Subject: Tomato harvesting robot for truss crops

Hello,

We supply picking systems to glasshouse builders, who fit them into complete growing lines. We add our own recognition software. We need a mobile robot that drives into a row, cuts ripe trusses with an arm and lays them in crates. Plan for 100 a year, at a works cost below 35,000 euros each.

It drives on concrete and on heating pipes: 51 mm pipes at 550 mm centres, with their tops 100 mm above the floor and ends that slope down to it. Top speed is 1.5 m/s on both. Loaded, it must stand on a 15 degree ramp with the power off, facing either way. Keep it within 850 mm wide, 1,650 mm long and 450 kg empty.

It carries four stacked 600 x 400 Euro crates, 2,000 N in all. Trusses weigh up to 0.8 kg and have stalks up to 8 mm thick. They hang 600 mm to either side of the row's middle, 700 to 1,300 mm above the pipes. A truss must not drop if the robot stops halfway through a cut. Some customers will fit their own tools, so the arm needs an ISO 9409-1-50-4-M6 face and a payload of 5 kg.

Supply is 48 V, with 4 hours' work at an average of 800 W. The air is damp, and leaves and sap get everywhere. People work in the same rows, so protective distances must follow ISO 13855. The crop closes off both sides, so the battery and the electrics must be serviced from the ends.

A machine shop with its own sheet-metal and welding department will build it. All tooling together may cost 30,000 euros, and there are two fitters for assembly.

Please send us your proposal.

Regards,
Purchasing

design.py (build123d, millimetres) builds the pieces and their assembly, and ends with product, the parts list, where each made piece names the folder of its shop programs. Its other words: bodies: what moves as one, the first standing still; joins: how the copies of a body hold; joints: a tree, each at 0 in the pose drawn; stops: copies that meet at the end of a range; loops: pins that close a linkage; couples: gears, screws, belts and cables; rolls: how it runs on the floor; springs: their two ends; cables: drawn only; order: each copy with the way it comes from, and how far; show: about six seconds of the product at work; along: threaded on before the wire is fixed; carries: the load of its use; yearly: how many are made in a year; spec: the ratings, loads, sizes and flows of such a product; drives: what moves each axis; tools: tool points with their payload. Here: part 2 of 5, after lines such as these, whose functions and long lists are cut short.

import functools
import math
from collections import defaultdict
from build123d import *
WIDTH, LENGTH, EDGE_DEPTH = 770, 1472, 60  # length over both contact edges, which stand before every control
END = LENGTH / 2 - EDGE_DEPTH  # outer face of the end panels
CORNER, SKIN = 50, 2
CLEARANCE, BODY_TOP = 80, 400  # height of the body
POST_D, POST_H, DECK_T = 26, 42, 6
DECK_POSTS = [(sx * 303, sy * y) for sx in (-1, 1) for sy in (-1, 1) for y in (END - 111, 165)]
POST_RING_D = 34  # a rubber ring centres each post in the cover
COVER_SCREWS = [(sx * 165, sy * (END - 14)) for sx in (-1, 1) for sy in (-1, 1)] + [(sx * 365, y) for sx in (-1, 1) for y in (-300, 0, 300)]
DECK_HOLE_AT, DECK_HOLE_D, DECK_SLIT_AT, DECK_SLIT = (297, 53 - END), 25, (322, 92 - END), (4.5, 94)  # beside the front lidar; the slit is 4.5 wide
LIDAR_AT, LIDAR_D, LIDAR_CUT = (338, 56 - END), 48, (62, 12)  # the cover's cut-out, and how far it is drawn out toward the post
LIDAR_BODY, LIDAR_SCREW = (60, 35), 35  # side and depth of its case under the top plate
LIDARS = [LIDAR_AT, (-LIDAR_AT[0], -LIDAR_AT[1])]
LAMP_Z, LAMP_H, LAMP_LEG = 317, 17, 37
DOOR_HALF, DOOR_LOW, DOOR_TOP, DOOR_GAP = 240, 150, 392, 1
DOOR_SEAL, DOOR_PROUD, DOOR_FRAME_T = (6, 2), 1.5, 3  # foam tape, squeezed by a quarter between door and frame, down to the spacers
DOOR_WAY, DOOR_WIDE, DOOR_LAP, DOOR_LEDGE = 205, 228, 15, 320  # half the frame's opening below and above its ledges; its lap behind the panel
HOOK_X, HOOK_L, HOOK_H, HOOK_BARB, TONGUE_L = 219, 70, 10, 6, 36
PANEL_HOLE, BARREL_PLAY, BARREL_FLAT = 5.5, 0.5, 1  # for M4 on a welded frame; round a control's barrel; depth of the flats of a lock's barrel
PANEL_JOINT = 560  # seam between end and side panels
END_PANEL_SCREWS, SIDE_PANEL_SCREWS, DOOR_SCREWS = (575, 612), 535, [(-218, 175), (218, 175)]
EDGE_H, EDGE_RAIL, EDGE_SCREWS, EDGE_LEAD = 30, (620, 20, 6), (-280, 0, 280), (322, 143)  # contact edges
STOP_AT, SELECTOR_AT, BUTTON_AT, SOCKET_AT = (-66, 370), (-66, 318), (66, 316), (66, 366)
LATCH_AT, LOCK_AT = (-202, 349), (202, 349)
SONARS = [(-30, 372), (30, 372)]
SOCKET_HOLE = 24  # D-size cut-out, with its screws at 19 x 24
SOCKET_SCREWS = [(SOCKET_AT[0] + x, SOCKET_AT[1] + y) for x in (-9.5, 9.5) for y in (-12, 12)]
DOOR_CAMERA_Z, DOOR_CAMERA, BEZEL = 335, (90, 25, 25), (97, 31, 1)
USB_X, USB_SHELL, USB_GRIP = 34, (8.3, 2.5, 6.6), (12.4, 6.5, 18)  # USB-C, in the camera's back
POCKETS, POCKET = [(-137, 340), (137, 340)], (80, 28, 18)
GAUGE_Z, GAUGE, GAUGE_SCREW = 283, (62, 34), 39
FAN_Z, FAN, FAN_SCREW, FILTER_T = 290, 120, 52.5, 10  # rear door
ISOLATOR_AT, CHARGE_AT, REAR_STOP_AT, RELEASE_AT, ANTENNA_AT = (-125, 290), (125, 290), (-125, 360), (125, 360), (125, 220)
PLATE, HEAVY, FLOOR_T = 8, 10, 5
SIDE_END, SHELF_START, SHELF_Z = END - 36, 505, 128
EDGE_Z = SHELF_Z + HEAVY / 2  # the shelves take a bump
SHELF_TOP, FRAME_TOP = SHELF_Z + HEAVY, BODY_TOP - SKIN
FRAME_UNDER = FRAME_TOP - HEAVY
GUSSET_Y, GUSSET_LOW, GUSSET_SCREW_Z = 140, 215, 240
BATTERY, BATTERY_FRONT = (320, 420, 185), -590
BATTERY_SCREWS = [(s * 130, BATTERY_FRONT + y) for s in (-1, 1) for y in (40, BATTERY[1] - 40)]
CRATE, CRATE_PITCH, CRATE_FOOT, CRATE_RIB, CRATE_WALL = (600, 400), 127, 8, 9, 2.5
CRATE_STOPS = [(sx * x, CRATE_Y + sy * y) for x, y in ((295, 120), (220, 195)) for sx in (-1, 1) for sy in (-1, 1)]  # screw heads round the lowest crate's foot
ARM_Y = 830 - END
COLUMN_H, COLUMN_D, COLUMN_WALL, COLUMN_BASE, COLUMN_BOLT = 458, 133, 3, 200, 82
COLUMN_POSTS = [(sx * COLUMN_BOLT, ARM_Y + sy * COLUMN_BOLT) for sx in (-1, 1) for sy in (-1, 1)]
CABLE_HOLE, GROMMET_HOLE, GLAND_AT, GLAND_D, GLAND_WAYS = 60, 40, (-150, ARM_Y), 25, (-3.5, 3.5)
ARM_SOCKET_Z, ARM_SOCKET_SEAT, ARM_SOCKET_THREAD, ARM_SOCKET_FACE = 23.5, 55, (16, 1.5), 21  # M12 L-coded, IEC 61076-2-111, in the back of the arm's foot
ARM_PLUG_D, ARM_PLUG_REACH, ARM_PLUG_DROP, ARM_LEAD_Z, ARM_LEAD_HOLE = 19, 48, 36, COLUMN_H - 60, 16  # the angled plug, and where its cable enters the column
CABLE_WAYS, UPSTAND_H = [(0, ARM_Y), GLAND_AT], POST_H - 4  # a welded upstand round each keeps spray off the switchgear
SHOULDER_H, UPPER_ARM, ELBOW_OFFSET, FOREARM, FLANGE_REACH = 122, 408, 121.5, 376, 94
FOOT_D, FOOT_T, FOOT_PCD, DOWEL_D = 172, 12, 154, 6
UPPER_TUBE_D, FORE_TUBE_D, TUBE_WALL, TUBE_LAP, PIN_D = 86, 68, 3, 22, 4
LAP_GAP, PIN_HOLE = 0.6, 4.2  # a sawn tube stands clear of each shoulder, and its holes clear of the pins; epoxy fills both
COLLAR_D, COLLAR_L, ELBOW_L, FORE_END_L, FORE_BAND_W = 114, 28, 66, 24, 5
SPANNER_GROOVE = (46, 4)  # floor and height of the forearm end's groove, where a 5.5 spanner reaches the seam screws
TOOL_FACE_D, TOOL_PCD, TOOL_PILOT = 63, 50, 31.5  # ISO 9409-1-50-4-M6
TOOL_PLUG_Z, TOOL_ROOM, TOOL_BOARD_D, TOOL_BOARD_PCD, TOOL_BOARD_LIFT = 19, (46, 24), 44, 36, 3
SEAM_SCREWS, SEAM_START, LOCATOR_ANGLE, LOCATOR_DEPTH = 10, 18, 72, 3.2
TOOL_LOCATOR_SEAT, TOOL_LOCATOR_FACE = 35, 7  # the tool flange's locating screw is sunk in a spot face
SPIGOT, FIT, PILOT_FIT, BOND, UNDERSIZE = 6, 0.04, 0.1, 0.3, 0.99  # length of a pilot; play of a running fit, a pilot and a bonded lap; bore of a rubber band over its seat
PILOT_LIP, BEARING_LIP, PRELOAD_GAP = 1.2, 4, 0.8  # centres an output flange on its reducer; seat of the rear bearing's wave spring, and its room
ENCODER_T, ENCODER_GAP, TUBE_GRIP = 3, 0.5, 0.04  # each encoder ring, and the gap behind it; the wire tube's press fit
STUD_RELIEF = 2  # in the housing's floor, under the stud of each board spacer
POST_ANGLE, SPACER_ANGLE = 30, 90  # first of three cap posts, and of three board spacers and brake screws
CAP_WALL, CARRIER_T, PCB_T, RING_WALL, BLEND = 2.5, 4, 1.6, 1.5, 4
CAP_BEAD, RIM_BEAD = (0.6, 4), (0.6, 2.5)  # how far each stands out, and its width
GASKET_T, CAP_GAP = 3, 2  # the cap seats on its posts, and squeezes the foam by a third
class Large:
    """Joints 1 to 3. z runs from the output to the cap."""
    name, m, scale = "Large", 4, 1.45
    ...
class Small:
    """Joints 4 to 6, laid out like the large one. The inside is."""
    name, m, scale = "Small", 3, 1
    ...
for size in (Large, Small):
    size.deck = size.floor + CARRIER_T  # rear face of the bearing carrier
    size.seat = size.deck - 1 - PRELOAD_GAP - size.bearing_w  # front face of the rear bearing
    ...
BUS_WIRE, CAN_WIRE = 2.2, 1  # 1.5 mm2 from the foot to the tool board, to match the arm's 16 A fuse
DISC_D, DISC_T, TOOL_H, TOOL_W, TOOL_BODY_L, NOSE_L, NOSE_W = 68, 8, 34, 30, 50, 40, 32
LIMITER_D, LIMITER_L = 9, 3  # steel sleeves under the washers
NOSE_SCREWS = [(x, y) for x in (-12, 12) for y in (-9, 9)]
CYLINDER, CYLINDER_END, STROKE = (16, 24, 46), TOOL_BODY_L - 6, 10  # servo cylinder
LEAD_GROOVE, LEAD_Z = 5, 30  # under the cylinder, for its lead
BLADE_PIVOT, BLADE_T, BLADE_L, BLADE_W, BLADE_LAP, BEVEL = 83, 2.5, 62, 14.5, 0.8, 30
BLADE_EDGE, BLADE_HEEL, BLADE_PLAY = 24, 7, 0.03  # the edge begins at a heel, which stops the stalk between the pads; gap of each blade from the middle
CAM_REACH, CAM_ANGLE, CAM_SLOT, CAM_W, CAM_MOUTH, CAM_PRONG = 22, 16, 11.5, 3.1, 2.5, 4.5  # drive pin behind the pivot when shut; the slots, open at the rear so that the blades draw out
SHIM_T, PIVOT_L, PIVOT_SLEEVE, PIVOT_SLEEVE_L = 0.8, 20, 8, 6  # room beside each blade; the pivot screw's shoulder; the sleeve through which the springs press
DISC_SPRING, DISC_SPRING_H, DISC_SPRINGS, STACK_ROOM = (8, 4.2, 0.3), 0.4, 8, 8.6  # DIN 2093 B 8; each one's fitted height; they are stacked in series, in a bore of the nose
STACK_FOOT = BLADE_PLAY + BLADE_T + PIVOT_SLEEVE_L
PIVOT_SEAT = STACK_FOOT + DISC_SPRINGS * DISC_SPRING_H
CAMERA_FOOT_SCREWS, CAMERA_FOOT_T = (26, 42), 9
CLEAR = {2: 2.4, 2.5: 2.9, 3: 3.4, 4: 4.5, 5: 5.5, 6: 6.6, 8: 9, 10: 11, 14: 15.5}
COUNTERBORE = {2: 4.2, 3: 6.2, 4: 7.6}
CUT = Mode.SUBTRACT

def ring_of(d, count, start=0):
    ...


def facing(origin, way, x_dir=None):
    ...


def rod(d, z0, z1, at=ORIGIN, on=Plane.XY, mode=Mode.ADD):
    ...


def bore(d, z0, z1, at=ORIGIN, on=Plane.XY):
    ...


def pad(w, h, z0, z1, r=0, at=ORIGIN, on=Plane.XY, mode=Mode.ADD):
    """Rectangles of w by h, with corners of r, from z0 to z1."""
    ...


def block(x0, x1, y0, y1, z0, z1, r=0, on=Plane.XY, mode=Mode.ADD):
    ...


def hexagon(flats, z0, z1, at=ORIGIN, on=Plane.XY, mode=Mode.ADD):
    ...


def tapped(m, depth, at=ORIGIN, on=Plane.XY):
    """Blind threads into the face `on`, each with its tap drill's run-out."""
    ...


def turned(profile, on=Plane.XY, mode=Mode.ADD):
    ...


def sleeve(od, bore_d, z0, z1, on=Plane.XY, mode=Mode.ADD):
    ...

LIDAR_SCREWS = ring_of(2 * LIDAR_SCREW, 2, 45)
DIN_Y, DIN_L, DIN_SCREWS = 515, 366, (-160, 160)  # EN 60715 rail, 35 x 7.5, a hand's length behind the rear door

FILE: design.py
def make_din_rail():
    with BuildPart() as rail:
        pad(DIN_L, 27, 0, 7.5)
        pad(DIN_L, 35, 6.5, 7.5)
        pad(DIN_L, 25, 1, 7.5, mode=CUT)
        bore(CLEAR[4], 0, 1, [(x, 0) for x in DIN_SCREWS])
    return rail.part


def make_switchgear(w, length, h):
    with BuildPart() as unit:
        pad(w, length, 4, 0.7 * h)
        pad(w, 45, 0.7 * h, h)
        pad(w, 35.1, 6.45, 7.5, mode=CUT)  # its foot hooks round the rail
        pad(w, 34, 4, 7, mode=CUT)
    return unit.part


def make_battery():
    w, length, h = BATTERY
    with BuildPart() as battery:
        block(-w / 2, w / 2, 0, length, 0, h)
        fillet(battery.edges().filter_by(Axis.Y), 4)
        block(-60, 60, -30, 0, 50, 65, 6)  # handle
        block(-48, 48, -18, 0, 50, 65, mode=CUT)
        block(110, 150, -22, 0, 60, 80)  # plug
        bore(6, 0, 12, [(x, y - BATTERY_FRONT) for x, y in BATTERY_SCREWS])
    return battery.part


FRONT = facing((0, -END, 0), (0, -1, 0))  # x across, y up, z out of the front
PANEL_SCREW_Z = (SHELF_Z + HEAVY / 2, FRAME_UNDER + HEAVY / 2)


def make_end_panel():
    with BuildPart() as panel:
        pad(WIDTH, 2 * END, CLEARANCE, FRAME_TOP, CORNER)
        pad(WIDTH - 2 * SKIN, 2 * (END - SKIN), CLEARANCE, FRAME_TOP, CORNER - SKIN, mode=CUT)
        block(-WIDTH, WIDTH, -PANEL_JOINT - 0.5, END, 0, BODY_TOP, mode=CUT)
        block(-DOOR_HALF, DOOR_HALF, DOOR_LOW, DOOR_TOP, -SKIN, 0, 4, FRONT, CUT)
        for s in (-1, 1):  # lamp windows
            block(s * (WIDTH / 2 - CORNER - LAMP_LEG), s * WIDTH, -END, CORNER + LAMP_LEG - END, LAMP_Z - LAMP_H / 2, LAMP_Z + LAMP_H / 2, mode=CUT)
        bore(PANEL_HOLE, -WIDTH, WIDTH, [(-y, z) for y in END_PANEL_SCREWS for z in PANEL_SCREW_Z], Plane.YZ)
        bore(CLEAR[6], -SKIN, 0, [(x, EDGE_Z) for x in EDGE_SCREWS], FRONT)
        bore(8, -SKIN, 0, [EDGE_LEAD], FRONT)
    return panel.part


def make_door_frame():
    """Behind the end panel's opening: it takes the door's seal, screws, hooks and lock tongues. The top plate's edge closes it above."""
    with BuildPart() as frame:
        block(-DOOR_HALF - DOOR_LAP, DOOR_HALF + DOOR_LAP, SHELF_TOP + 3, FRAME_UNDER - 0.5, 0, DOOR_FRAME_T)
        block(-DOOR_WAY, DOOR_WAY, DOOR_LOW + DOOR_GAP + DOOR_SEAL[0], 2 * BODY_TOP, 0, DOOR_FRAME_T, 3, mode=CUT)
        block(-DOOR_WIDE, DOOR_WIDE, DOOR_LEDGE, 2 * BODY_TOP, 0, DOOR_FRAME_T, 3, mode=CUT)
        bore(4, 0, DOOR_FRAME_T, DOOR_SCREWS)
    return frame.part


def make_door_seal():
    (w, t), half, low, top = DOOR_SEAL, DOOR_HALF - DOOR_GAP, DOOR_LOW + DOOR_GAP, DOOR_TOP - DOOR_GAP
    with BuildPart() as seal:
        block(-half, half, low, top, -t, 0, 3)
        block(w - half, half - w, low + w, top - w, -t, 0, mode=CUT)
    return seal.part


def make_door_hook():
    """x runs inward from the door. An unlocked door slides out on two of these, and hangs on their barbs until it is lifted."""
    with BuildPart() as hook:
        block(0, HOOK_L, 0, HOOK_H, -DOOR_FRAME_T / 2, DOOR_FRAME_T / 2)
        block(HOOK_L - HOOK_BARB, HOOK_L, -HOOK_BARB, 0, -DOOR_FRAME_T / 2, DOOR_FRAME_T / 2)
    return hook.part


SIDE_SCREWS = [(s * y, z) for s in (-1, 1) for y, z in ((SIDE_PANEL_SCREWS, PANEL_SCREW_Z[0]), (SIDE_PANEL_SCREWS, PANEL_SCREW_Z[1]), (180, PANEL_SCREW_Z[1]), (GUSSET_Y, GUSSET_SCREW_Z))]


def make_side_panel():
    with BuildPart() as panel:
        block(0.5 - PANEL_JOINT, PANEL_JOINT - 0.5, CLEARANCE, FRAME_TOP, -SKIN, 0, 2)
        bore(PANEL_HOLE, -SKIN, 0, SIDE_SCREWS)
    return panel.part


def door_blank():
    block(DOOR_GAP - DOOR_HALF, DOOR_HALF - DOOR_GAP, DOOR_LOW + DOOR_GAP, DOOR_TOP - DOOR_GAP, -SKIN, 0, 3)
    bore(PANEL_HOLE, -SKIN, 0, DOOR_SCREWS)
    bore(16 + BARREL_PLAY, -SKIN, 0, SONARS)


def keyed_holes(m, at):
    """Two flats keep a barrel from turning with its key or knob."""
    with BuildSketch(Plane.XY.offset(-SKIN)) as outline:
        with Locations(*at):
            Circle((m + BARREL_PLAY) / 2)
            with GridLocations(1, 2 * m - 2 * BARREL_FLAT + BARREL_PLAY, 1, 2):
                Rectangle(m, m, mode=CUT)
    extrude(outline.sketch, SKIN, dir=(0, 0, 1), mode=CUT)


def make_front_door():
    with BuildPart() as door:
        door_blank()
        bore(22 + BARREL_PLAY, -SKIN, 0, [STOP_AT, SELECTOR_AT, BUTTON_AT])
        bore(SOCKET_HOLE, -SKIN, 0, [SOCKET_AT])
        keyed_holes(22, [LATCH_AT])
        keyed_holes(16, [LOCK_AT])
        bore(3, -SKIN, 0, SOCKET_SCREWS)
        pad(POCKET[0], POCKET[1], -SKIN, 0, 2, POCKETS, mode=CUT)
        pad(BEZEL[0] + 0.8, BEZEL[1] + 0.8, -SKIN, 0, BEZEL[1], [(0, DOOR_CAMERA_Z)], mode=CUT)
        pad(GAUGE[0] + 1, GAUGE[1] + 1, -SKIN, 0, 2, [(0, GAUGE_Z)], mode=CUT)
        bore(CLEAR[3], -SKIN, 0, [(s * GAUGE_SCREW, GAUGE_Z) for s in (-1, 1)])
    return door.part


FAN_SCREWS = [(sx * FAN_SCREW, sy * FAN_SCREW) for sx in (-1, 1) for sy in (-1, 1)]


def make_rear_door():
    with BuildPart() as door:
        door_blank()
        keyed_holes(22, [LATCH_AT, LOCK_AT, ISOLATOR_AT, CHARGE_AT])
        bore(22 + BARREL_PLAY, -SKIN, 0, [REAR_STOP_AT, RELEASE_AT])
        bore(16 + BARREL_PLAY, -SKIN, 0, [ANTENNA_AT])
        bore(CLEAR[4], -SKIN, 0, [(x, FAN_Z + y) for x, y in FAN_SCREWS])
        bore(FAN - 5, -SKIN, 0, [(0, FAN_Z)])
    return door.part


def make_top_cover():
    with BuildPart() as cover:
        pad(WIDTH, 2 * END, 0, SKIN, CORNER)
        bore(POST_RING_D, 0, SKIN, DECK_POSTS + COLUMN_POSTS)
        bore(PANEL_HOLE, 0, SKIN, COVER_SCREWS)
        with BuildSketch():
            with Locations(Location(LIDARS[0], 135), Location(LIDARS[1], -45)):
                SlotCenterPoint((LIDAR_CUT[1] / 2, 0), (0, 0), LIDAR_CUT[0])
        extrude(amount=SKIN, mode=CUT)
        bore(GROMMET_HOLE, 0, SKIN, CABLE_WAYS)
    return cover.part


def make_deck():
    with BuildPart() as deck:
        pad(WIDTH, 2 * END, 0, DECK_T, CORNER)
        bore(CLEAR[8], 0, DECK_T, DECK_POSTS + COLUMN_POSTS)
        bore(DECK_HOLE_D, 0, DECK_T, [DECK_HOLE_AT])
        pad(*DECK_SLIT, 0, DECK_T, DECK_SLIT[0] / 2, [DECK_SLIT_AT], mode=CUT)
        bore(CABLE_HOLE, 0, DECK_T, [(0, ARM_Y)])
        bore(GLAND_D + BARREL_PLAY, 0, DECK_T, [GLAND_AT])
        bore(6, 0, DECK_T, CRATE_STOPS)
    return deck.part


POST = [(CLEAR[8], 0), (POST_D, 0, 0.5), (POST_D, POST_H + SKIN, 0.5), (CLEAR[8], POST_H + SKIN)]  # a plain spacer: one bolt passes it and clamps it on the top plate


def corner_band(outer, inner, leg, h):
    """A band round the front right corner, about the corner's centre."""
    block(-200, outer, -outer, 200, -h / 2, h / 2, outer)
    block(-200, inner, -inner, 200, -h / 2, h / 2, inner, mode=CUT)
    block(-leg, outer, -outer, leg, -h, h, mode=Mode.INTERSECT)


def make_lamp_lens():
    with BuildPart() as lens:
        corner_band(CORNER - SKIN - 0.1, CORNER - SKIN - 3, LAMP_LEG + 7, LAMP_H + 12)
        with BuildPart() as window:
            corner_band(CORNER + 1, CORNER - SKIN - 1, LAMP_LEG - 0.6, LAMP_H - 1)
            with BuildSketch(Plane.XY.offset(-LAMP_H)):  # its ends slope, so that it goes in cornerwise
                Polygon((-LAMP_LEG + 0.6, SKIN - CORNER), (-LAMP_LEG + 0.6, -CORNER - 4), (-LAMP_LEG + 6.6, -CORNER - 4), align=None)
                Polygon((CORNER - SKIN, LAMP_LEG - 0.6), (CORNER + 4, LAMP_LEG - 6.6), (CORNER + 4, LAMP_LEG - 0.6), align=None)
            extrude(amount=2 * LAMP_H, mode=CUT)
    return lens.part


def make_led_strip():
    with BuildPart() as strip:
        corner_band(CORNER - SKIN - 3, CORNER - SKIN - 5, LAMP_LEG, 10)
    return strip.part


def make_pocket():
    w, h, deep = POCKET
    with BuildPart() as pocket:
        pad(w + 16, h + 16, -2, 0, 4)
        pad(w + 4, h + 4, -deep - 2, 0, 4)
        pad(w, h, -deep, 0, 2, mode=CUT)
    return pocket.part


def make_camera_holder():
    """Only its bezel stands through the door."""
    w, h, deep = DOOR_CAMERA
    with BuildPart() as holder:
        pad(w + 10, h + 14, -2.5, 0, 20)
        pad(w + 6, h + 6, SKIN - deep - 3, 0, 16)
        pad(*BEZEL[:2], 0, SKIN + BEZEL[2], BEZEL[1])
        pad(w + 1, h + 1, SKIN - deep, SKIN + BEZEL[2], 13, mode=CUT)
        bore(CLEAR[3], -30, 0, ring_of(45, 2))
        pad(USB_GRIP[0] + 2, USB_GRIP[1] + 2, -30, 0, 2, [(USB_X, 0)], mode=CUT)  # the plug's whole body passes
    return holder.part


def make_usb_plug():
    with BuildPart() as plug:
        pad(*USB_GRIP[:2], -USB_GRIP[2], 0, 2)
        pad(USB_SHELL[0] + 0.02, USB_SHELL[1] + 0.02, 0, USB_SHELL[2], USB_SHELL[1])
    return plug.part


def make_door_camera():
    w, h, deep = DOOR_CAMERA
    with BuildPart() as camera:
        pad(w, h, -deep, 0, h / 2)
        pad(w - 8, h - 8, -0.6, 0, h / 2, mode=CUT)
        bore(7, -1.5, 0, [(x, 0) for x in (-32, -17, 4, 32)])
        bore(3, -deep, 6 - deep, ring_of(45, 2))
        pad(*USB_SHELL[:2], -deep, USB_SHELL[2] - deep, USB_SHELL[1], [(USB_X, 0)], mode=CUT)
    return camera.part


def barrel_flats(m, length):
    pad(m, m, -length, 0, at=[(0, s * (m - BARREL_FLAT)) for s in (-1, 1)], mode=CUT)


def make_panel_device(m, barrel, head, keyed=False):
    """A threaded barrel behind the panel's face, with a turned head before it."""
    with BuildPart() as device:
        turned([(0, -barrel), (m, -barrel), (m, 0), *head])
        if keyed:
            barrel_flats(m, barrel)
    return device.part


SELECTOR_TURN = Rot(0, 0, -30)


def make_selector():
    with BuildPart() as selector:
        turned([(0, -22), (22, -22), (22, 0), (29, 0), (29, 10, 1), (24, 10), (24, 14, 0.5), (13, 14), (13, 13), (0, 13)])
        pad(2.2, 7, -2, 13, on=Plane(SELECTOR_TURN), mode=CUT)
    return selector.part


def make_selector_key():
    with BuildPart() as key:
        block(-3.5, 3.5, -2, 18, -1.1, 1.1, on=Plane.YZ)
        block(-10, 10, 16, 36, -1.1, 1.1, 6, Plane.YZ)
        bore(4, -2, 2, [(0, 31)], Plane.YZ)
    return key.part


def make_contact_block():
    with BuildPart() as contacts:
        pad(30, 29, -52, 0, 3)
        bore(22, -22, 0)
    return contacts.part


def make_lock(m, head_d):
    with BuildPart() as lock:
        turned([(0, -18), (m, -18), (m, 0), (head_d, 0), (head_d, 4, 1.5), (0.6 * head_d, 4), (0.6 * head_d, 1), (0.3 * head_d, 1), (0.3 * head_d, 3.5), (0, 3.5)])
        barrel_flats(m, 18)
        pad(8, 8, -21.8, -18)  # square for the tongue
        bore(6, -21.8, -8)
    return lock.part


def make_lock_tongue():
    crank, seat = TONGUE_L - 17, -SKIN - DOOR_PROUD - DOOR_FRAME_T  # it bears on the back of the door's frame
    with BuildPart() as tongue:
        block(-10, crank + 3, -9, 9, -22, -18)
        block(crank, crank + 3, -9, 9, -18, seat)
        block(crank, TONGUE_L, -9, 9, seat - 3, seat)
        pad(8.1, 8.1, -22, -18, mode=CUT)
    return tongue.part


def make_data_socket():
    with BuildPart() as socket:
        pad(27, 33, 0, 2.5, 3)
        rod(SOCKET_HOLE - 0.4, -24, 0)
        bore(18, -6, 2.5)
        bore(CLEAR[3], 0, 2.5, [(x - SOCKET_AT[0], y - SOCKET_AT[1]) for x, y in SOCKET_SCREWS])
    return socket.part


def make_socket_cap():
    with BuildPart() as cap:
        turned([(0, -3), (18.4, -3, 0.5), (18.4, 2.5), (23, 2.5), (23, 12, 1.5), (0, 12)])
        block(-3, 3, -18, 0, 2.5, 6)
    return cap.part


def make_gauge():
    with BuildPart() as gauge:
        pad(*GAUGE, -18, 0.5, 2)
        pad(GAUGE[0] - 10, GAUGE[1] - 10, 0, 0.5, mode=CUT)
        pad(2 * GAUGE_SCREW + 10, 12, -SKIN - 7, -SKIN, 3)
        bore(3, -SKIN - 7, -SKIN, ring_of(2 * GAUGE_SCREW, 2))
    return gauge.part


def make_fan():
    with BuildPart() as fan:
        pad(FAN, FAN, -25, 0, 5)
        sleeve(FAN - 5, 44, -25, 0, mode=CUT)
        with Locations((0, 0, -15)):
            with PolarLocations(39, 7):
                Box(39, 26, 1.5, rotation=(35, 0, 0))
        bore(4, -25, 0, FAN_SCREWS)
    return fan.part


def make_fan_guard():
    with BuildPart() as guard:
        for d in range(FAN - 2, 10, -16):
            sleeve(d, d - 3.2, 0, 1.6)
        with Locations((0, 0, 0.8)):
            with PolarLocations(42, 4, 45):
                Box(64, 3, 1.6)
        rod(9, 0, 1.6, FAN_SCREWS)
        bore(CLEAR[4], 0, 1.6, FAN_SCREWS)
    return guard.part


def make_fan_filter():
    with BuildPart() as grille:
        pad(FAN + 5, FAN + 5, 0, FILTER_T, 6)
        bore(FAN - 5, 0, FILTER_T - 4)  # the mat lies in here
        pad(FAN - 30, 5, FILTER_T - 4, FILTER_T, at=[(0, y) for y in range(-40, 41, 10)], mode=CUT)  # louvres, drawn square
        bore(CLEAR[4], 0, FILTER_T, FAN_SCREWS)
    return grille.part


def edge_rail_section(play=0, mode=Mode.ADD):
    length, high, t = EDGE_RAIL
    pad(length + 2 * play, high - 1.2, 0, t, at=[(0, EDGE_Z)], on=FRONT, mode=mode)
    pad(length + 2 * play, high, t / 3, t + play, at=[(0, EDGE_Z)], on=FRONT, mode=mode)


def make_edge_rail():
    with BuildPart() as rail:
        edge_rail_section()
        bore(CLEAR[5], 0, EDGE_RAIL[2], [(x, EDGE_Z) for x in EDGE_SCREWS], FRONT)
    return rail.part


def make_contact_edge():
    """As wide as the body, whose corners it follows; its lips snap behind the rail's head."""
    low, top = EDGE_Z - EDGE_H / 2, EDGE_Z + EDGE_H / 2
    with BuildPart() as edge:
        pad(WIDTH, LENGTH, low, top, CORNER)
        fillet(edge.edges().group_by(Axis.Z)[0] + edge.edges().group_by(Axis.Z)[-1], 3)
        block(-WIDTH, WIDTH, CORNER / 2 - END, LENGTH, low, top, mode=CUT)
        pad(WIDTH, 2 * END, low, top, CORNER, mode=CUT)
        edge_rail_section(3, CUT)
    return edge.part


def make_lidar():
    """It hangs under the top plate, whose underside is z = 0."""
    with BuildPart() as lidar:
        high = BODY_TOP - FRAME_UNDER + POST_H - 3
        side, deep = LIDAR_BODY
        turned([(0, 0), (LIDAR_D, 0), (LIDAR_D, high - 15), (LIDAR_D - 1, high - 14), (LIDAR_D, high - 13), (LIDAR_D, high, 2), (0, high)])
        pad(side, side, -deep, 0, 6, on=Plane.XY.rotated((0, 0, 45)))
        pad(2 * LIDAR_SCREW + 11, 14, -4, 0, 7, on=Plane.XY.rotated((0, 0, 45)))
        bore(CLEAR[4], -4, 0, LIDAR_SCREWS)
    return lidar.part


def make_grommet(hole, way, flange, t):
    """For a plate from z = 0 to t."""
    with BuildPart() as grommet:
        turned([(way, -2.2), (flange, -2.2, 1), (flange, 0), (hole, 0), (hole, t), (flange, t), (flange, t + 2.2, 1), (way, t + 2.2)])
    return grommet.part


def make_gland():
    with BuildPart() as gland:
        turned([(0, -12), (GLAND_D, -12), (GLAND_D, 21), (GLAND_D - 5, 27), (0, 27)])
        hexagon(29, 0, 6.5)
        hexagon(29, 9, 20)
        bore(4.6, -12, 27, [(x, 0) for x in GLAND_WAYS])
    return gland.part


def make_cable_boot():
    with BuildPart() as boot:
        turned([(4, -2.5), (6.1, -2.5), (6.1, 0), (8, 0), (5.5, 9), (4, 9)])
    return boot.part


def make_crate():
    """600 x 400 Euro stacking crate."""
    (w, deep), top, t = CRATE, CRATE_FOOT + CRATE_PITCH, CRATE_WALL
    inset = 2 * CRATE_RIB
    with BuildPart() as crate:
        pad(w - inset, deep - inset, CRATE_FOOT, top, 8)
        for down in (0, 20, 57, CRATE_PITCH - 3):  # ribs all round
            pad(w, deep, top - down - 3, top - down, 14)
        for plane, half, reach in ((Plane.XZ, w / 2, deep / 2), (Plane.YZ, deep / 2, w / 2)):
            for s in (-1, 1):
                wall = (s * (reach - CRATE_RIB), s * reach)
                block(-58, 58, top - 61, top - 19, *wall, on=plane, mode=CUT)
                pad(3, CRATE_PITCH, *wall, at=[(k * (half - x), top - CRATE_PITCH / 2) for k in (-1, 1) for x in (34, 64)], on=plane)
                pad(3, CRATE_PITCH - 60, *wall, at=[(k * 97, top - 30 - CRATE_PITCH / 2) for k in (-1, 1)], on=plane)
                pad(3, 46, *wall, at=[(k * 57.5, top - 37) for k in (-1, 1)], on=plane)  # frame of the hand hole
                pad(118, 3, *wall, at=[(0, top - 14.5)], on=plane)
        pad(w - inset - 2 * t - 1, deep - inset - 2 * t - 1, 0, CRATE_FOOT + 1, 6)  # foot, which enters the crate below
        pad(w - inset - 2 * t, deep - inset - 2 * t, CRATE_FOOT + 3, top, 6, mode=CUT)
        pad(w - inset - 4 * t - 1, deep - inset - 4 * t - 1, t, top, 4, mode=CUT)
        for plane, half in ((Plane.XZ, w / 2), (Plane.YZ, deep / 2)):
            upper = [x for x in range(66, int(half) - 68, 10)] + [half - 57, half - 47]
            pad(5.5, 26, -w, w, 3, [(k * x, top - 39) for k in (-1, 1) for x in upper], plane, CUT)
            pad(5.5, 40, -w, w, 3, [(k * x, top - 89) for k in (-1, 1) for x in range(106, int(half) - 68, 10)], plane, CUT)
            with BuildSketch(plane) as cut_outs:
                with Locations((0, top - 30)):
                    Rectangle(110, 27)  # hand hole
                chamfer(cut_outs.vertices().group_by(Axis.Y)[-1], 6)
                Trapezoid(80, 4, 22, align=(Align.CENTER, Align.MIN))  # notch in the foot
            extrude(amount=w, both=True, mode=CUT)
        pad(8, 100, 0, t, at=[(x, y) for x in range(-240, 241, 40) for y in (-120, 0, 120)], mode=CUT)
    return crate.part


def make_column_base():
    with BuildPart() as base:
        pad(COLUMN_BASE, COLUMN_BASE, 0, HEAVY, 18)
        bore(100, 0, HEAVY)
        bore(CLEAR[8], 0, HEAVY, [(x, y - ARM_Y) for x, y in COLUMN_POSTS])
    return base.part


ARM_LEAD = facing((0, COLUMN_D / 2, ARM_LEAD_Z - HEAVY), (0, 1, 0))


def make_column_tube():
    with BuildPart() as tube:
        sleeve(COLUMN_D, COLUMN_D - 2 * COLUMN_WALL, 0, COLUMN_H - 2 * HEAVY)
        bore(ARM_LEAD_HOLE, -2 * COLUMN_WALL, 0, on=ARM_LEAD)
    return tube.part


FOOT_SCREWS, FOOT_DOWELS = ring_of(FOOT_PCD, 4, 45), ring_of(FOOT_PCD, 2)


def make_column_top():
    with BuildPart() as top:
        rod(FOOT_D + 8, 0, HEAVY)
        bore(8, 0, HEAVY, FOOT_SCREWS)
        bore(DOWEL_D, 0, HEAVY, FOOT_DOWELS)
    return top.part


def make_arm_socket():
    with BuildPart() as inlet:
        turned([(0, -10), (ARM_SOCKET_THREAD[0], -10), (ARM_SOCKET_THREAD[0], 0), (12, 0), (12, 14, 0.5), (0, 14)])
        hexagon(17, 0, 4)
    return inlet.part


def make_arm_plug():
    """Its cable leaves toward y. Its coupling nut is drawn as part of it"""
    with BuildPart() as plug:
        turned([(0, 14), (12, 14), (12, 6), (ARM_PLUG_D, 6, 0.5), (ARM_PLUG_D, ARM_PLUG_REACH + 10, 3), (0, ARM_PLUG_REACH + 10)])
        turned([(0, 0), (ARM_PLUG_D - 2, 0), (ARM_PLUG_D - 2, 20), (12, ARM_PLUG_DROP), (0, ARM_PLUG_DROP)], facing((0, 0, ARM_PLUG_REACH), (0, 1, 0)))
    return plug.part


# ================================================================ arm joints
def seam_screws(j):
    return ring_of(j.pcd, SEAM_SCREWS, SEAM_START)


def locator_plane(on, radius):
    """Where the radial locating screw enters a socket."""
    way = on.x_dir.rotate(Axis((0, 0, 0), on.z_dir), LOCATOR_ANGLE)
    return Plane(on.origin + way * radius - on.z_dir * LOCATOR_DEPTH, on.z_dir, way)


def socket(j, on):
    """The face that takes a flange: pilot recess, screw circle and locating thread."""
    turned([(0, 0), (j.pilot + 1, 0), (j.pilot, -0.5), (j.pilot, -SPIGOT - 0.5), (0, -SPIGOT - 0.5)], on, CUT)
    tapped(j.m, j.seam_screw - j.lip - j.seam_washer + 1.5, seam_screws(j), on)
    bore(3, j.pilot / 2 - 1, j.d / 2 + 2, on=locator_plane(on, 0))


def keyhole_outline(j):
    with BuildSketch() as outline:
        with BuildLine(mode=Mode.PRIVATE) as track:
            CenterArc((0, 0), j.pcd / 2, SEAM_START - j.twist, j.twist)
        SlotArc(track.edge(), CLEAR[j.m])
        with Locations(ring_of(j.pcd, 1, SEAM_START - j.twist)[0]):
            Circle(j.keyhole / 2)
    return outline.sketch


def keyholes(j, z):
    """Screw heads pass the wide ends, and a twist takes them under the lip."""
    with BuildSketch(Plane.XY.offset(z)) as pattern:
        with PolarLocations(0, SEAM_SCREWS):
            add(keyhole_outline(j))
    extrude(pattern.sketch, j.lip, dir=(0, 0, 1), mode=CUT)


def locator_hole(j, z):
    bore(3.1, j.pilot / 2 - 2.5, j.pilot / 2 + 1, on=locator_plane(Plane.XY.offset(z), 0))


def side_face(j):
    return Plane((j.side, 0, 0), (0, 0, 1), (1, 0, 0))


def rim_plane(j):
    return Plane(Location((0, 0, j.rim), (0, -j.slant, 0)))


def rib_pocket(j):
    """One of the pockets between the ribs of the side face."""
    _, inner, outer = j.ribs
    half, rib = math.radians(180 / SEAM_SCREWS), 0.8 * j.scale
    with BuildSketch() as pocket:
        Polygon((rib / math.sin(half), 0), *[(2 * outer, s * (2 * outer * math.tan(half) - rib / math.cos(half))) for s in (-1, 1)], align=None)
        Circle(outer, mode=Mode.INTERSECT)
        Circle(inner, mode=CUT)
        fillet(pocket.vertices(), 1.7 * j.scale)
    return pocket.sketch


def crease_line(j, d, lift):
    """Round the nose: furthest from it on both flanks, and nearest on the side face's side and opposite."""
    return Wire([Edge.make_spline([(x, y, j.step + lift - j.sweep * (2 * x / d) ** 2) for x, y in ring_of(d, 24, 180)], periodic=True)])


def nose_relief(j, stock):
    """What is taken from the barrel to leave the nose and its crease."""
    over = (j.d - j.nose_d) / 2
    lines = [crease_line(j, j.nose_d - over, -0.75 * j.ramp), crease_line(j, j.d + over, 0.75 * j.ramp)]
    ends = [Wire([Edge.make_spline([(x, y, z) for x, y in ring_of(d, 24, 180)], periodic=True)]) for d, z in ((j.nose_d - 8, j.nose), (j.d + over, 0))]
    with BuildPart() as relief:
        sleeve(j.d + over / 2, j.nose_d, j.nose - stock - 1, j.step + j.ramp, Plane.XY.rotated((0, 0, 180)))
        add(Solid.make_loft([ends[0], *lines, ends[1]], ruled=True), mode=CUT)
    return relief.part

def rim_bead(j, end):
    """The lip round the slanted rim, run out to `end`."""
    (proud, wide), r, stretch = RIM_BEAD, j.d / 2, 1 / math.cos(math.radians(j.slant))
    with BuildPart() as bead:
        for out, z in ((-proud, -3 * wide), (proud, -wide)):
            with BuildSketch(rim_plane(j).moved(Pos(0, 0, z))):
                Ellipse((r + out) * stretch, r + out, rotation=180)
        loft()
        extrude(bead.faces().filter_by(GeomType.PLANE).sort_by(Axis.Z)[-1], j.d, dir=(0, 0, 1))
        split(bisect_by=Plane.XY.offset(end), keep=Keep.BOTTOM)
    return bead.part


@functools.cache
def housing_body(j, stock=0):
    """The tee as cast, before its rim is slanted; stock lengthens its three ends."""
    end = j.rim + j.d / 2 * math.tan(math.radians(j.slant)) + 5 + stock
    with BuildPart() as tee:
        rod(j.d, j.nose - stock, end, on=Plane.XY.rotated((0, 0, 180)))
        rod(j.branch_d, 0, j.side + stock, on=Plane.YZ.rotated((270, 0, 0)))
        fillet([e for e in tee.edges() if e.geom_type not in (GeomType.LINE, GeomType.CIRCLE)], BLEND)
        add(nose_relief(j, stock), mode=CUT)
        add(rim_bead(j, end))
    return tee.part


def housing_bore(j):
    return [(0, j.nose), (j.gear_od + 1.4, j.nose), (j.gear_od + 0.4, j.nose + 0.5), (j.gear_od + 0.4, j.gear_seat), (j.gear_d, j.gear_seat, 0.5), (j.gear_d, j.gear_end + 2),
            (j.stator_d + 0.05, j.gear_end + 2), (j.stator_d + 0.05, j.stack[1]), (j.shoulder_d, j.stack[1]), (j.shoulder_d, j.floor, 0.5), (j.room_d, j.floor), (j.room_d, j.top), (0, j.top)]


def gear_screws(j):
    return ring_of(j.gear_pcd, j.gear_bolts, 180 / j.gear_bolts)


def output_screws(j):
    return ring_of(j.gear_out_pcd, j.gear_bolts)


def cap_posts(j):
    return ring_of(2 * j.post_r, 3, POST_ANGLE)


def board_spacers(j):
    return ring_of(2 * j.spacer_r, 3, SPACER_ANGLE)


def brake_screws(j):
    return ring_of(j.brake_pcd, 3, SPACER_ANGLE)


POCKET_DEPTH = SPIGOT + 3.5


def make_housing(j):
    face = side_face(j)
    with BuildPart() as housing:
        add(housing_body(j))
        split(bisect_by=rim_plane(j), keep=Keep.BOTTOM)
        turned(housing_bore(j), mode=CUT)
        tapped(j.m, j.gear_screw - j.gear_t + 1.5, gear_screws(j), facing((0, 0, j.gear_seat), (0, 0, -1)))
        tapped(3, 7.5, cap_posts(j), Plane.XY.offset(j.floor))
        bore(CLEAR[3], j.floor - STUD_RELIEF, j.floor, board_spacers(j))
        socket(j, face)
        with BuildSketch(face):
            Circle(j.ribs[0])
            with PolarLocations(0, SEAM_SCREWS - 1, 360 / SEAM_SCREWS, 360 - 360 / SEAM_SCREWS):
                add(rib_pocket(j))
        extrude(amount=-POCKET_DEPTH, mode=CUT)
        block(*j.slot_z, -j.slot_w / 2, j.slot_w / 2, j.slot_x - j.side, 0, j.slot_w / 2, face, CUT)  # the wires' way to the board
    return housing.part


def cap_body(j):
    low, r = j.rim - j.d / 2 * math.tan(math.radians(j.slant)) - 2, j.d / 2 + 1.2
    with BuildPart() as cap:
        with BuildSketch(Plane.XY.offset(low)):  # bead along the slanted rim
            Circle(r + CAP_BEAD[0])
        extrude(amount=j.top - low, taper=1.5)
        split(bisect_by=rim_plane(j).offset(CAP_GAP + CAP_BEAD[1]), keep=Keep.BOTTOM)
        with BuildSketch(Plane.XY.offset(low)):
            Circle(r)
        extrude(amount=j.top - low, taper=1.5)
        fillet(cap.edges().group_by(Axis.Z)[-1], j.cap_r)
        bore(1.4 * j.post_r, j.top - 0.4, j.top)
        grooves = [(0, k * 4.5 * j.scale) for k in range(-3, 4)]
        for x, y in grooves:  # ribbed badge
            pad(2 * round(math.sqrt((0.65 * j.post_r) ** 2 - y ** 2)), 2 * j.scale, j.top - 0.9, j.top, j.scale, [(x, y)], Plane.XY.rotated((0, 0, 45)), CUT)
    return cap.part


def cap_room(j):
    low, r, seat = j.rim - j.d / 2 * math.tan(math.radians(j.slant)) - 2, j.d / 2 + 1.2 - CAP_WALL, j.deck + j.post_l
    with BuildPart() as room:
        with BuildSketch(Plane.XY.offset(low)):
            Circle(r)
        extrude(amount=j.top - CAP_WALL - low, taper=1.5)
        fillet(room.edges().group_by(Axis.Z)[-1], j.cap_r - CAP_WALL)
        with BuildSketch(Plane.XY.offset(seat)):  # screw bosses, tied to the wall
            with PolarLocations(j.post_r, 3, POST_ANGLE):
                Circle(4.75)
                Rectangle(20, j.cap_tie, align=(Align.MIN, Align.CENTER))
        extrude(amount=j.top - seat, taper=-1.5, mode=CUT)
    return room.part


def cap_holes(j):
    seat = j.deck + j.post_l
    with BuildPart() as pins:
        for x, y in cap_posts(j):
            turned([(0, seat), (CLEAR[3], seat), (CLEAR[3], seat + 3), (6, seat + 3), (6.4, j.top + 1), (0, j.top + 1)], Plane.XY.shift_origin((x, y, 0)))
    return pins.part


def make_cap(j):
    with BuildPart() as cap:
        add(cap_body(j))
        add(cap_room(j), mode=CUT)
        add(cap_holes(j), mode=CUT)
        split(bisect_by=rim_plane(j).offset(CAP_GAP), keep=Keep.TOP)
    return cap.part


def make_gasket(j):
    stretch = 1 / math.cos(math.radians(j.slant))
    with BuildPart() as gasket:
        sleeve(round(j.d * stretch + 1), round(j.room_d * stretch + 1), 0, GASKET_T)
    return gasket.part


def flange_profile(j):
    face, back = -j.out, j.gear_face + PILOT_LIP
    return [(j.journal, face - SPIGOT, 0.3), (j.pilot - PILOT_FIT, face - SPIGOT, 0.4), (j.pilot - PILOT_FIT, face), (j.flange_d, face, 0.3), (j.flange_d, face + j.lip, 0.3), (j.pilot, face + j.lip), (j.pilot, back, 0.3),
            (j.gear_out_d, back, 0.3), (j.gear_out_d, j.gear_face), (j.journal, j.gear_face, 0.2)]


def make_output_flange(j):
    with BuildPart() as flange:
        turned(flange_profile(j))
        keyholes(j, -j.out)
        locator_hole(j, -j.out)
        bore(CLEAR[j.m], -j.out, j.gear_face, output_screws(j))
        bore(COUNTERBORE[j.m], -j.out - SPIGOT, j.flange_seat, output_screws(j))
    return flange.part


def slide_ring_profile(j):
    inside, z0, z1 = j.flange_d + 0.2, 0.1 - j.out, j.nose - 0.3
    return [(inside, z0), (inside + 2 * RING_WALL, z0), (inside + 2 * RING_WALL, z1), (inside, z1)]


def make_slide_ring(j):
    with BuildPart() as ring:
        turned(slide_ring_profile(j))
        block(0, j.d, -0.5, 0.5, -j.out, j.nose, mode=CUT)  # split, to spring over the flange
    return ring.part


def band_sizes(j):
    inside = j.flange_d + 0.2 + 2 * RING_WALL
    return inside + 2.6, round(inside * UNDERSIZE, 1), 0.1 - j.out, j.lip + 2 - j.out


def make_reducer_case(j):
    """The outer ring of the crossed roller bearing, and the gear's barrel behind it."""
    front = j.gear_face + 1.8
    with BuildPart() as case:
        turned([(j.race_d + 0.1, front), (j.gear_od, front, 0.3), (j.gear_od, j.gear_seat), (j.gear_d - 0.02, j.gear_seat), (j.gear_d - 0.02, j.gear_end, 0.8), (j.input_d + 0.1, j.gear_end),
                (j.input_d + 0.1, j.input_end - 8.1), (j.shaft_bore + 6.1, j.input_end - 8.1), (j.shaft_bore + 6.1, j.gear_face + 12.1), (j.race_d + 0.1, j.gear_face + 12.1)])
        bore(CLEAR[j.m], front, j.gear_seat, gear_screws(j))
        bore(COUNTERBORE[j.m], front, j.gear_seat - j.gear_t, gear_screws(j))
    return case.part


def make_reducer_output(j):
    """The bearing's inner ring."""
    with BuildPart() as output:
        turned([(j.shaft_bore + 6.1, j.gear_face), (j.gear_out_d - 0.03, j.gear_face, 0.3), (j.gear_out_d - 0.03, j.gear_face + 1.8), (j.race_d, j.gear_face + 1.8), (j.race_d, j.gear_face + 12), (j.shaft_bore + 6.1, j.gear_face + 12)])
        bore(j.m, j.gear_face, j.gear_face + 8, output_screws(j))
    return output.part


def make_wave_generator(j):
    with BuildPart() as shaft:
        turned([(j.shaft_bore, j.gear_face + 1), (j.shaft_bore + 6, j.gear_face + 1), (j.shaft_bore + 6, j.input_end - 8), (j.input_d - 0.02, j.input_end - 8), (j.input_d - 0.02, j.input_end, 0.3), (j.shaft_bore, j.input_end)])
        bore(j.input_m, j.input_end - 6, j.input_end, ring_of(j.input_pcd, 4, 45))
    return shaft.part


def rotor_shaft_profile(j):
    front, back, neck = j.input_end - 2, j.stack[1] + 0.5, j.stub + 2.4
    return [(j.input_d, front, 0.3), (j.rotor_bore + 4, front, 0.3), (j.rotor_bore + 4, j.stack[0]), (j.rotor_bore - 0.04, j.stack[0]), (j.rotor_bore - 0.04, back, 0.5), (neck, back), (neck, j.seat),
            (j.stub + 0.01, j.seat), (j.stub + 0.01, j.deck - 1), (j.stub - 0.03, j.deck - 0.5), (j.stub - 0.03, j.shaft_end, 0.3), (j.shaft_bore, j.shaft_end), (j.shaft_bore, j.input_end), (j.input_d, j.input_end)]


def make_rotor_shaft(j):
    with BuildPart() as shaft:
        turned(rotor_shaft_profile(j))
        bore(CLEAR[j.input_m], j.input_end, j.input_seat, ring_of(j.input_pcd, 4, 45))
        bore(COUNTERBORE[j.input_m], j.input_seat, j.stack[1] + 0.5, ring_of(j.input_pcd, 4, 45))
        block(j.stub / 2 - j.flat, j.stub, -j.stub, j.stub, j.deck + 1, j.shaft_end, mode=CUT)  # flat for the brake's hub and the encoder ring
    return shaft.part


def flatted_bore(j, z0, z1):
    with BuildSketch(Plane.XY.offset(z0)) as outline:
        Circle(j.stub / 2)
        with Locations((j.stub - j.flat + 0.02, 0)):
            Rectangle(j.stub, j.stub, mode=CUT)
    extrude(outline.sketch, z1 - z0, dir=(0, 0, 1), mode=CUT)


def make_stator(j):
    mean = (j.shoulder_d + j.gap_d) / 4
    with BuildPart() as stator:
        sleeve(j.stator_d, j.gap_d, *j.stack)
        with Locations((0, 0, sum(j.stack) / 2)):
            with PolarLocations(mean - 0.3, 18):  # coils
                Box((j.shoulder_d - j.gap_d) / 2 - 1.8, 0.26 * mean, j.stack[1] - j.stack[0] + 2 * j.winding)
    return stator.part


def carrier_profile(j):
    lip = j.bearing_od - BEARING_LIP
    return [(j.bearing_od + 0.02, j.seat, 0.4), (j.shoulder_d - FIT, j.seat, 0.4), (j.shoulder_d - FIT, j.floor), (j.room_d - 1, j.floor, 0.3), (j.room_d - 1, j.deck, 0.3), (lip, j.deck), (lip, j.deck - 1), (j.bearing_od + 0.02, j.deck - 1)]


def carrier_notch(j):
    """Width and inner end of the two notches for the wires."""
    return j.slot_w + 1, j.brake_d / 2 - 1.5


def make_carrier(j):
    wide, inner = carrier_notch(j)
    with BuildPart() as carrier:
        turned(carrier_profile(j))
        for s in (-1, 1):
            block(s * inner, s * j.room_d, -wide / 2, wide / 2, j.seat, j.deck, 3.5, mode=CUT)
        bore(CLEAR[3], j.seat, j.deck, cap_posts(j))
        bore(3, j.seat, j.deck, board_spacers(j))
        bore(j.brake_m, j.seat, j.deck, brake_screws(j))
    return carrier.part


def make_brake(j):
    with BuildPart() as brake:
        sleeve(j.brake_d, round(1.2 * j.hub_af), j.deck, j.deck + j.brake_l)
        bore(j.brake_pcd - 7, j.deck + 3, j.deck + 5.2)  # the disc runs between plate and armature
        sleeve(j.brake_d, j.brake_d - 1.5, j.deck + 3, j.deck + 5.2, mode=CUT)
        bore(CLEAR[j.brake_m], j.deck, j.deck + j.brake_l, brake_screws(j))
    return brake.part


def make_brake_hub(j):
    """It stands on the end of the shaft's flat."""
    with BuildPart() as hub:
        hexagon(j.hub_af, j.deck + 1, j.deck + 9)
        flatted_bore(j, j.deck, j.deck + 9)
    return hub.part


def make_brake_disc(j):
    """It floats along the hub, so that the armature presses it on the plate and both faces brake."""
    with BuildPart() as disc:
        rod(j.brake_pcd - 8, j.deck + 3.1, j.deck + 5.1)
        hexagon(j.hub_af + 0.06, j.deck, j.deck + 9, mode=CUT)
    return disc.part


def make_motor_ring(j):
    with BuildPart() as ring:
        rod(j.ring_d, j.shaft_end - ENCODER_T, j.shaft_end)
        rod(j.hub_af, j.deck + 9, j.shaft_end)  # its hub stands on the brake's
        flatted_bore(j, j.deck + 9, j.shaft_end)
    return ring.part


def make_output_ring(j):
    with BuildPart() as ring:
        rod(j.ring_d, j.ring_z, j.ring_z + ENCODER_T)
        rod(j.tube_d, j.ring_z, j.tube_seat)  # its hub stops the bearing
        bore(j.journal + 0.01, j.ring_z, j.tube_seat)
    return ring.part


def wire_tube_profile(j):
    """One end is pressed into the output flange up to its shoulder; the other carries the output's encoder ring and runs in a bearing."""
    seat, journal = j.journal + TUBE_GRIP, j.journal - 0.02
    return [(j.tube_bore, j.tube_start), (seat, j.tube_start, 0.2), (seat, j.gear_face), (j.tube_d, j.gear_face), (j.tube_d, j.ring_z), (journal, j.ring_z), (journal, j.tube_end, 0.2), (j.tube_bore, j.tube_end)]


def bus_grommet_profile(j):
    """In the wire tube's output end it closes round the four wires, so that their twist is spread along the tube."""
    way, seat = j.terminal_pitch + BUS_WIRE + 0.1, j.tube_bore + 0.2
    return [(way, j.tube_start - 1.5), (j.tube_bore + 3, j.tube_start - 1.5, 1), (j.tube_bore + 3, j.tube_start), (seat, j.tube_start), (seat, j.tube_start + 4), (way, j.tube_start + 4)]


def make_encoder_reader(j):
    with BuildPart() as reader:
        pad(10, 4, j.shaft_end - ENCODER_T, j.board, at=[(0, j.reader_y)])
    return reader.part


def tube_guide_profile(j):
    """Bonded in the board's hole, it holds the wire tube's bearing true to the reader; it also keeps the wires off the turning edge."""
    seat, cup, neck, top = j.tube_bearing_od + 0.01, j.tube_bearing_od + 3, j.guide_hole - 0.05, j.board + PCB_T
    return [(seat, j.tube_seat, 0.3), (cup, j.tube_seat, 0.3), (cup, j.board), (neck, j.board), (neck, top, 0.3), (j.tube_bore, top, 0.4), (j.tube_bore, j.tube_end + 0.5), (seat, j.tube_end + 0.5)]


def board_notch(j):
    """Width and inner end of the two notches for the wires."""
    return j.slot_w + 1, j.slot_x - 2


def make_driver_board(j):
    wide, inner = board_notch(j)
    with BuildPart() as board:
        sleeve(j.board_d, j.guide_hole, 0, PCB_T)
        with BuildSketch():
            with PolarLocations(j.post_r + 5, 3, POST_ANGLE):
                SlotCenterToCenter(10, 8)
        extrude(amount=PCB_T, mode=CUT)
        for s in (-1, 1):
            block(s * inner, s * j.board_d, -wide / 2, wide / 2, 0, PCB_T, 2, mode=CUT)
        bore(3.2, 0, PCB_T, board_spacers(j))
    return board.part


# ================================================================ arm links
FOOT_H = SHOULDER_H - Large.out
FOOT = [(CABLE_HOLE + 10, 0, 1), (FOOT_D, 0, 1), (FOOT_D, FOOT_T, 1), (130, FOOT_T), (Large.branch_d, FOOT_H - 10), (Large.branch_d, FOOT_H, 0.5), (Large.pilot, FOOT_H, 0.5), (Large.pilot, FOOT_H - SPIGOT - 0.5), (CABLE_HOLE + 10, FOOT_H - SPIGOT - 0.5)]

ARM_INLET = facing((0, ARM_SOCKET_SEAT, ARM_SOCKET_Z), (0, 1, 0))


def make_foot():
    with BuildPart() as foot:
        turned(FOOT)
        socket(Large, Plane.XY.offset(FOOT_H))
        bore(CLEAR[8], 0, FOOT_T, FOOT_SCREWS)
        bore(DOWEL_D + 0.1, 0, FOOT_T, FOOT_DOWELS)
        bore(ARM_SOCKET_THREAD[0], -ARM_SOCKET_SEAT, 0, on=ARM_INLET)
        bore(ARM_SOCKET_FACE, 0, 15, on=ARM_INLET)
    return foot.part


UPPER_LAP_D, FORE_LAP_D = UPPER_TUBE_D - 2 * TUBE_WALL - BOND, FORE_TUBE_D - 2 * TUBE_WALL - BOND
UPPER_TUBE_L = UPPER_ARM - 2 * (Large.side + COLLAR_L + LAP_GAP)
FORE_TUBE_L = FOREARM - ELBOW_L - Small.side - FORE_END_L - 2 * LAP_GAP
COLLAR_SEAT = 10
COLLAR = [(70, -SPIGOT, 0.5), (Large.pilot - PILOT_FIT, -SPIGOT, 0.4), (Large.pilot - PILOT_FIT, 0), (COLLAR_D, 0, 0.5), (COLLAR_D, 16), (UPPER_TUBE_D + 6, COLLAR_L), (UPPER_LAP_D, COLLAR_L), (UPPER_LAP_D, COLLAR_L + TUBE_LAP, 1), (70, COLLAR_L + TUBE_LAP, 0.5)]
FORE_END = [(38, -SPIGOT, 0.5), (Small.pilot - PILOT_FIT, -SPIGOT, 0.4), (Small.pilot - PILOT_FIT, 0), (Small.branch_d, 0, 0.3), (Small.branch_d, Small.lip),
            (SPANNER_GROOVE[0], Small.lip), (SPANNER_GROOVE[0], Small.lip + SPANNER_GROOVE[1]), (FORE_TUBE_D, Small.lip + SPANNER_GROOVE[1]),
            (FORE_TUBE_D, Small.lip + FORE_BAND_W), (Small.branch_d + 1, Small.lip + FORE_BAND_W), (Small.branch_d + 1, FORE_END_L - 4), (FORE_TUBE_D, FORE_END_L), (FORE_LAP_D, FORE_END_L),
            (FORE_LAP_D, FORE_END_L + TUBE_LAP, 1), (52, FORE_END_L + TUBE_LAP, 0.5), (52, 16), (38, 11)]
FORE_BAND = (FORE_TUBE_D + 3, round(FORE_TUBE_D * UNDERSIZE, 1), 0, FORE_BAND_W)


TIE_Z, TIE_W, TIE_T = FORE_END_L + 14, 3.6, 1.2
TIE_EYES = (FORE_TUBE_D / 2 + 3.7, FORE_TUBE_D / 2 + 8.3)  # where the two cables pass its loop


def make_cable_tie():
    middle, span = [(sum(TIE_EYES) / 2, 0)], TIE_EYES[1] - TIE_EYES[0]
    with BuildPart() as tie:
        sleeve(FORE_TUBE_D + 2 * TIE_T, FORE_TUBE_D - 0.06, -TIE_W / 2, TIE_W / 2)
        pad(2 * span + 2 * TIE_T + 1, span + 2 * TIE_T, -TIE_W / 2, TIE_W / 2, span, middle, Plane.XZ)
        pad(2 * span, span, -TIE_W, TIE_W, span, middle, Plane.XZ, CUT)
    return tie.part


def cross_pins(d, z, hole=PIN_D):
    bore(hole, -d, d, [(0, z)], Plane.XZ)


def make_collar():
    with BuildPart() as collar:
        turned(COLLAR)
        bore(CLEAR[4], 0, COLLAR_SEAT, seam_screws(Large))
        bore(COUNTERBORE[4], COLLAR_SEAT, COLLAR_L, seam_screws(Large))
        locator_hole(Large, 0)
        cross_pins(UPPER_TUBE_D, COLLAR_L + TUBE_LAP / 2)
    return collar.part


def make_arm_tube(d, length):
    with BuildPart() as tube:
        sleeve(d, d - 2 * TUBE_WALL, 0, length)
        for z in (TUBE_LAP / 2 - LAP_GAP, length + LAP_GAP - TUBE_LAP / 2):
            cross_pins(d, z, PIN_HOLE)
    return tube.part


def make_forearm_end():
    with BuildPart() as end:
        turned(FORE_END)
        keyholes(Small, 0)
        locator_hole(Small, 0)
        cross_pins(FORE_TUBE_D, FORE_END_L + TUBE_LAP / 2)
    return end.part


ELBOW_RISE = ELBOW_OFFSET - Large.out
ELBOW_FAN = (62, 6)  # the elbow's round sections fan out from this point
# turn of each section, then how far from that point the skin and the room begin and end
ELBOW_ROWS = [(0, 6, 118, 26, 98), (15, 5.5, 115, 21, 102), (30, 5, 106, 16, 98), (45, 4.6, 95.5, 14, 89), (60, 4.3, 85, 13, 78), (75, 4.1, 77, 13, 69), (90, 4, 74, 13, 65)]
ELBOW_SOCKET = Plane((0, 0, 0), (1, 0, 0), (0, 0, -1))
ELBOW_END = Plane((0, 0, ELBOW_RISE), (0, 0, 1), (1, 0, 0))


def elbow_loft(inside):
    sections = []
    for turn, *reach in ELBOW_ROWS:
        near, far = reach[2:] if inside else reach[:2]
        way = Vector(-math.cos(math.radians(turn)), 0, math.sin(math.radians(turn)))
        centre = Vector(ELBOW_FAN[0], 0, ELBOW_FAN[1]) + way * (near + far) / 2
        plane = Plane(centre, -way, Vector(way.Z, 0, -way.X))
        sections.append(Wire([Edge.make_circle((far - near) / 2, plane, a, a + 90) for a in range(0, 360, 90)]))
    return Solid.make_loft(sections)


def elbow_body(stock=0):
    with BuildPart() as elbow:
        add(elbow_loft(False))
        rod(Large.branch_d, -stock, ELBOW_FAN[1])
        rod(FORE_TUBE_D + 2, ELBOW_FAN[0], ELBOW_L + stock, on=ELBOW_END)
        rod(FORE_LAP_D + 2 * stock, ELBOW_L, ELBOW_L + TUBE_LAP + stock, on=ELBOW_END)
    return elbow.part


def elbow_room(prints=0):
    with BuildPart() as room:
        add(elbow_loft(True))
        rod(ELBOW_ROWS[0][4] - ELBOW_ROWS[0][3], -prints, ELBOW_FAN[1])
        rod(ELBOW_ROWS[-1][4] - ELBOW_ROWS[-1][3], ELBOW_FAN[0], ELBOW_L + TUBE_LAP + prints, on=ELBOW_END)
    return room.part


def make_elbow():
    with BuildPart() as elbow:
        add(elbow_body())
        add(elbow_room(1), mode=CUT)
        socket(Large, ELBOW_SOCKET)
        bore(PIN_D, -FORE_TUBE_D, FORE_TUBE_D, [(ELBOW_L + TUBE_LAP / 2, ELBOW_RISE)], Plane.XZ)
    return elbow.part


TOOL_FLANGE_L = FLANGE_REACH - Small.out
TOOL_FLANGE = [(Small.pilot, 0, 0.5), (Small.d - 1, 0, 0.5), (Small.d - 1, 9), (Small.d - 2, 9.5), (Small.d - 2, TOOL_FLANGE_L - 6, 2), (TOOL_FACE_D, TOOL_FLANGE_L - 6), (TOOL_FACE_D, TOOL_FLANGE_L, 0.5),
               (TOOL_PILOT, TOOL_FLANGE_L, 0.5), (TOOL_PILOT, TOOL_FLANGE_L - 6), (0, TOOL_FLANGE_L - 6), (0, TOOL_ROOM[1]), (TOOL_ROOM[0], TOOL_ROOM[1]), (TOOL_ROOM[0], SPIGOT + 0.5), (Small.pilot, SPIGOT + 0.5)]
TOOL_SCREWS, TOOL_DOWEL_DEPTH = ring_of(TOOL_PCD, 4, 45), 7
TOOL_BOARD_SCREWS = ring_of(TOOL_BOARD_PCD, 2, 90)
TOOL_PLUG = facing((1.5 - Small.d / 2, 0, TOOL_PLUG_Z), (-1, 0, 0))


def make_tool_flange():
    with BuildPart() as flange:
        turned(TOOL_FLANGE)
        socket(Small, ELBOW_SOCKET)
        tapped(6, 9, TOOL_SCREWS, Plane.XY.offset(TOOL_FLANGE_L))
        bore(DOWEL_D, TOOL_FLANGE_L - TOOL_DOWEL_DEPTH, TOOL_FLANGE_L, [(-TOOL_PCD / 2, 0)])
        tapped(3, 5.5, TOOL_BOARD_SCREWS, facing((0, 0, TOOL_ROOM[1]), (0, 0, -1)))
        bore(8, -15, 1, on=TOOL_PLUG)
        bore(12, -0.5, 1, on=TOOL_PLUG)
        bore(TOOL_LOCATOR_FACE, 0, 5, on=locator_plane(ELBOW_SOCKET, TOOL_LOCATOR_SEAT))
    return flange.part


def make_tool_socket():
    with BuildPart() as inlet:
        turned([(0, -10), (8, -10), (8, 0), (11, 0), (11, 10, 1), (0, 10)])
        bore(1, 2, 10, ring_of(11.2, 18))  # the cap's knurl
    return inlet.part


def make_tool_board():
    with BuildPart() as board:
        rod(TOOL_BOARD_D, 0, PCB_T)
        bore(3.2, 0, PCB_T, TOOL_BOARD_SCREWS)
    return board.part


# ================================================================ cutter and camera
TOOL_TOP = Plane((TOOL_H / 2, 0, 0), (0, 0, 1), (1, 0, 0))  # x forward, z up
BLADE_PLANE = Plane((0, 0, BLADE_PIVOT), (0, 0, 1), (1, 0, 0))
CYLINDER_Z, LEAD_X = CYLINDER_END - CYLINDER[2], -(CYLINDER[0] + LEAD_GROOVE) / 2
CABLE_OUT = facing((LEAD_X, -TOOL_W / 2, LEAD_Z), (0, -1, 0))
BLADE_ROOM = BLADE_PLAY + BLADE_T + SHIM_T


def make_tool_body():
    with BuildPart() as body:
        turned([(0, -5), (TOOL_PILOT - 0.3, -5, 0.6), (TOOL_PILOT - 0.3, 0), (DISC_D, 0), (DISC_D, DISC_T, 0.6), (0, DISC_T)])
        pad(TOOL_H, TOOL_W, DISC_T, TOOL_BODY_L, 6.5)
        bore(LIMITER_D + 0.3, 0, DISC_T, TOOL_SCREWS)
        bore(12.6, LIMITER_L, DISC_T + 15, TOOL_SCREWS)
        bore(DOWEL_D + 0.3, 0, 6, [(TOOL_PCD / 2, 0)])
        pad(CYLINDER[0] + 0.3, CYLINDER[1] + 0.3, CYLINDER_Z, TOOL_BODY_L, 1, mode=CUT)
        bore(2.3, TOOL_BODY_L - 10, TOOL_BODY_L, NOSE_SCREWS)
        bore(2.3, -7.7, 0, [(z, 0) for z in CAMERA_FOOT_SCREWS], TOOL_TOP)
        pad(LEAD_GROOVE, LEAD_GROOVE, LEAD_Z - 3, TOOL_BODY_L, at=[(LEAD_X, 0)], mode=CUT)  # the lead is threaded out first, and drawn along here as the cylinder goes in
        bore(6, -TOOL_W / 2, 1, on=CABLE_OUT)
    return body.part


def make_tool_nose():
    front = TOOL_BODY_L + NOSE_L
    with BuildPart() as nose:
        pad(TOOL_H, NOSE_W, TOOL_BODY_L, front, 4)
        chamfer(nose.edges().group_by(Axis.Z)[-1], 2)
        block(-BLADE_ROOM, BLADE_ROOM, -NOSE_W, NOSE_W, TOOL_BODY_L + 4, front, mode=CUT)  # the blades lie here
        rod(9, -BLADE_ROOM, SHIM_T - BLADE_ROOM, on=BLADE_PLANE)  # the lower blade bears here
        pad(CYLINDER[0] - 0.3, CYLINDER[1] - 0.3, CYLINDER_END, TOOL_BODY_L, 1)  # lugs that centre the nose and hold the cylinder
        pad(CYLINDER[0], 9, CYLINDER_END, TOOL_BODY_L, mode=CUT)
        pad(13, 9, TOOL_BODY_L, BLADE_PIVOT - CAM_REACH + STROKE + 5, mode=CUT)  # way of the fork
        bore(CLEAR[3], TOOL_BODY_L, front, NOSE_SCREWS)
        bore(6.2, TOOL_BODY_L + 5, front, NOSE_SCREWS)
        bore(PIN_D, -TOOL_H, 0, on=BLADE_PLANE)
        bore(PIVOT_SLEEVE, 0, TOOL_H, on=BLADE_PLANE)
        bore(STACK_ROOM, STACK_FOOT - 0.5, TOOL_H, on=BLADE_PLANE)
        hexagon(5.9, -TOOL_H, PIVOT_SEAT - PIVOT_L, on=BLADE_PLANE, mode=CUT)
    return nose.part


def make_cylinder():
    with BuildPart() as case:
        pad(*CYLINDER[:2], CYLINDER_Z, CYLINDER_END, 1.5)
        bore(6.06, CYLINDER_END - 30, CYLINDER_END)
    return case.part
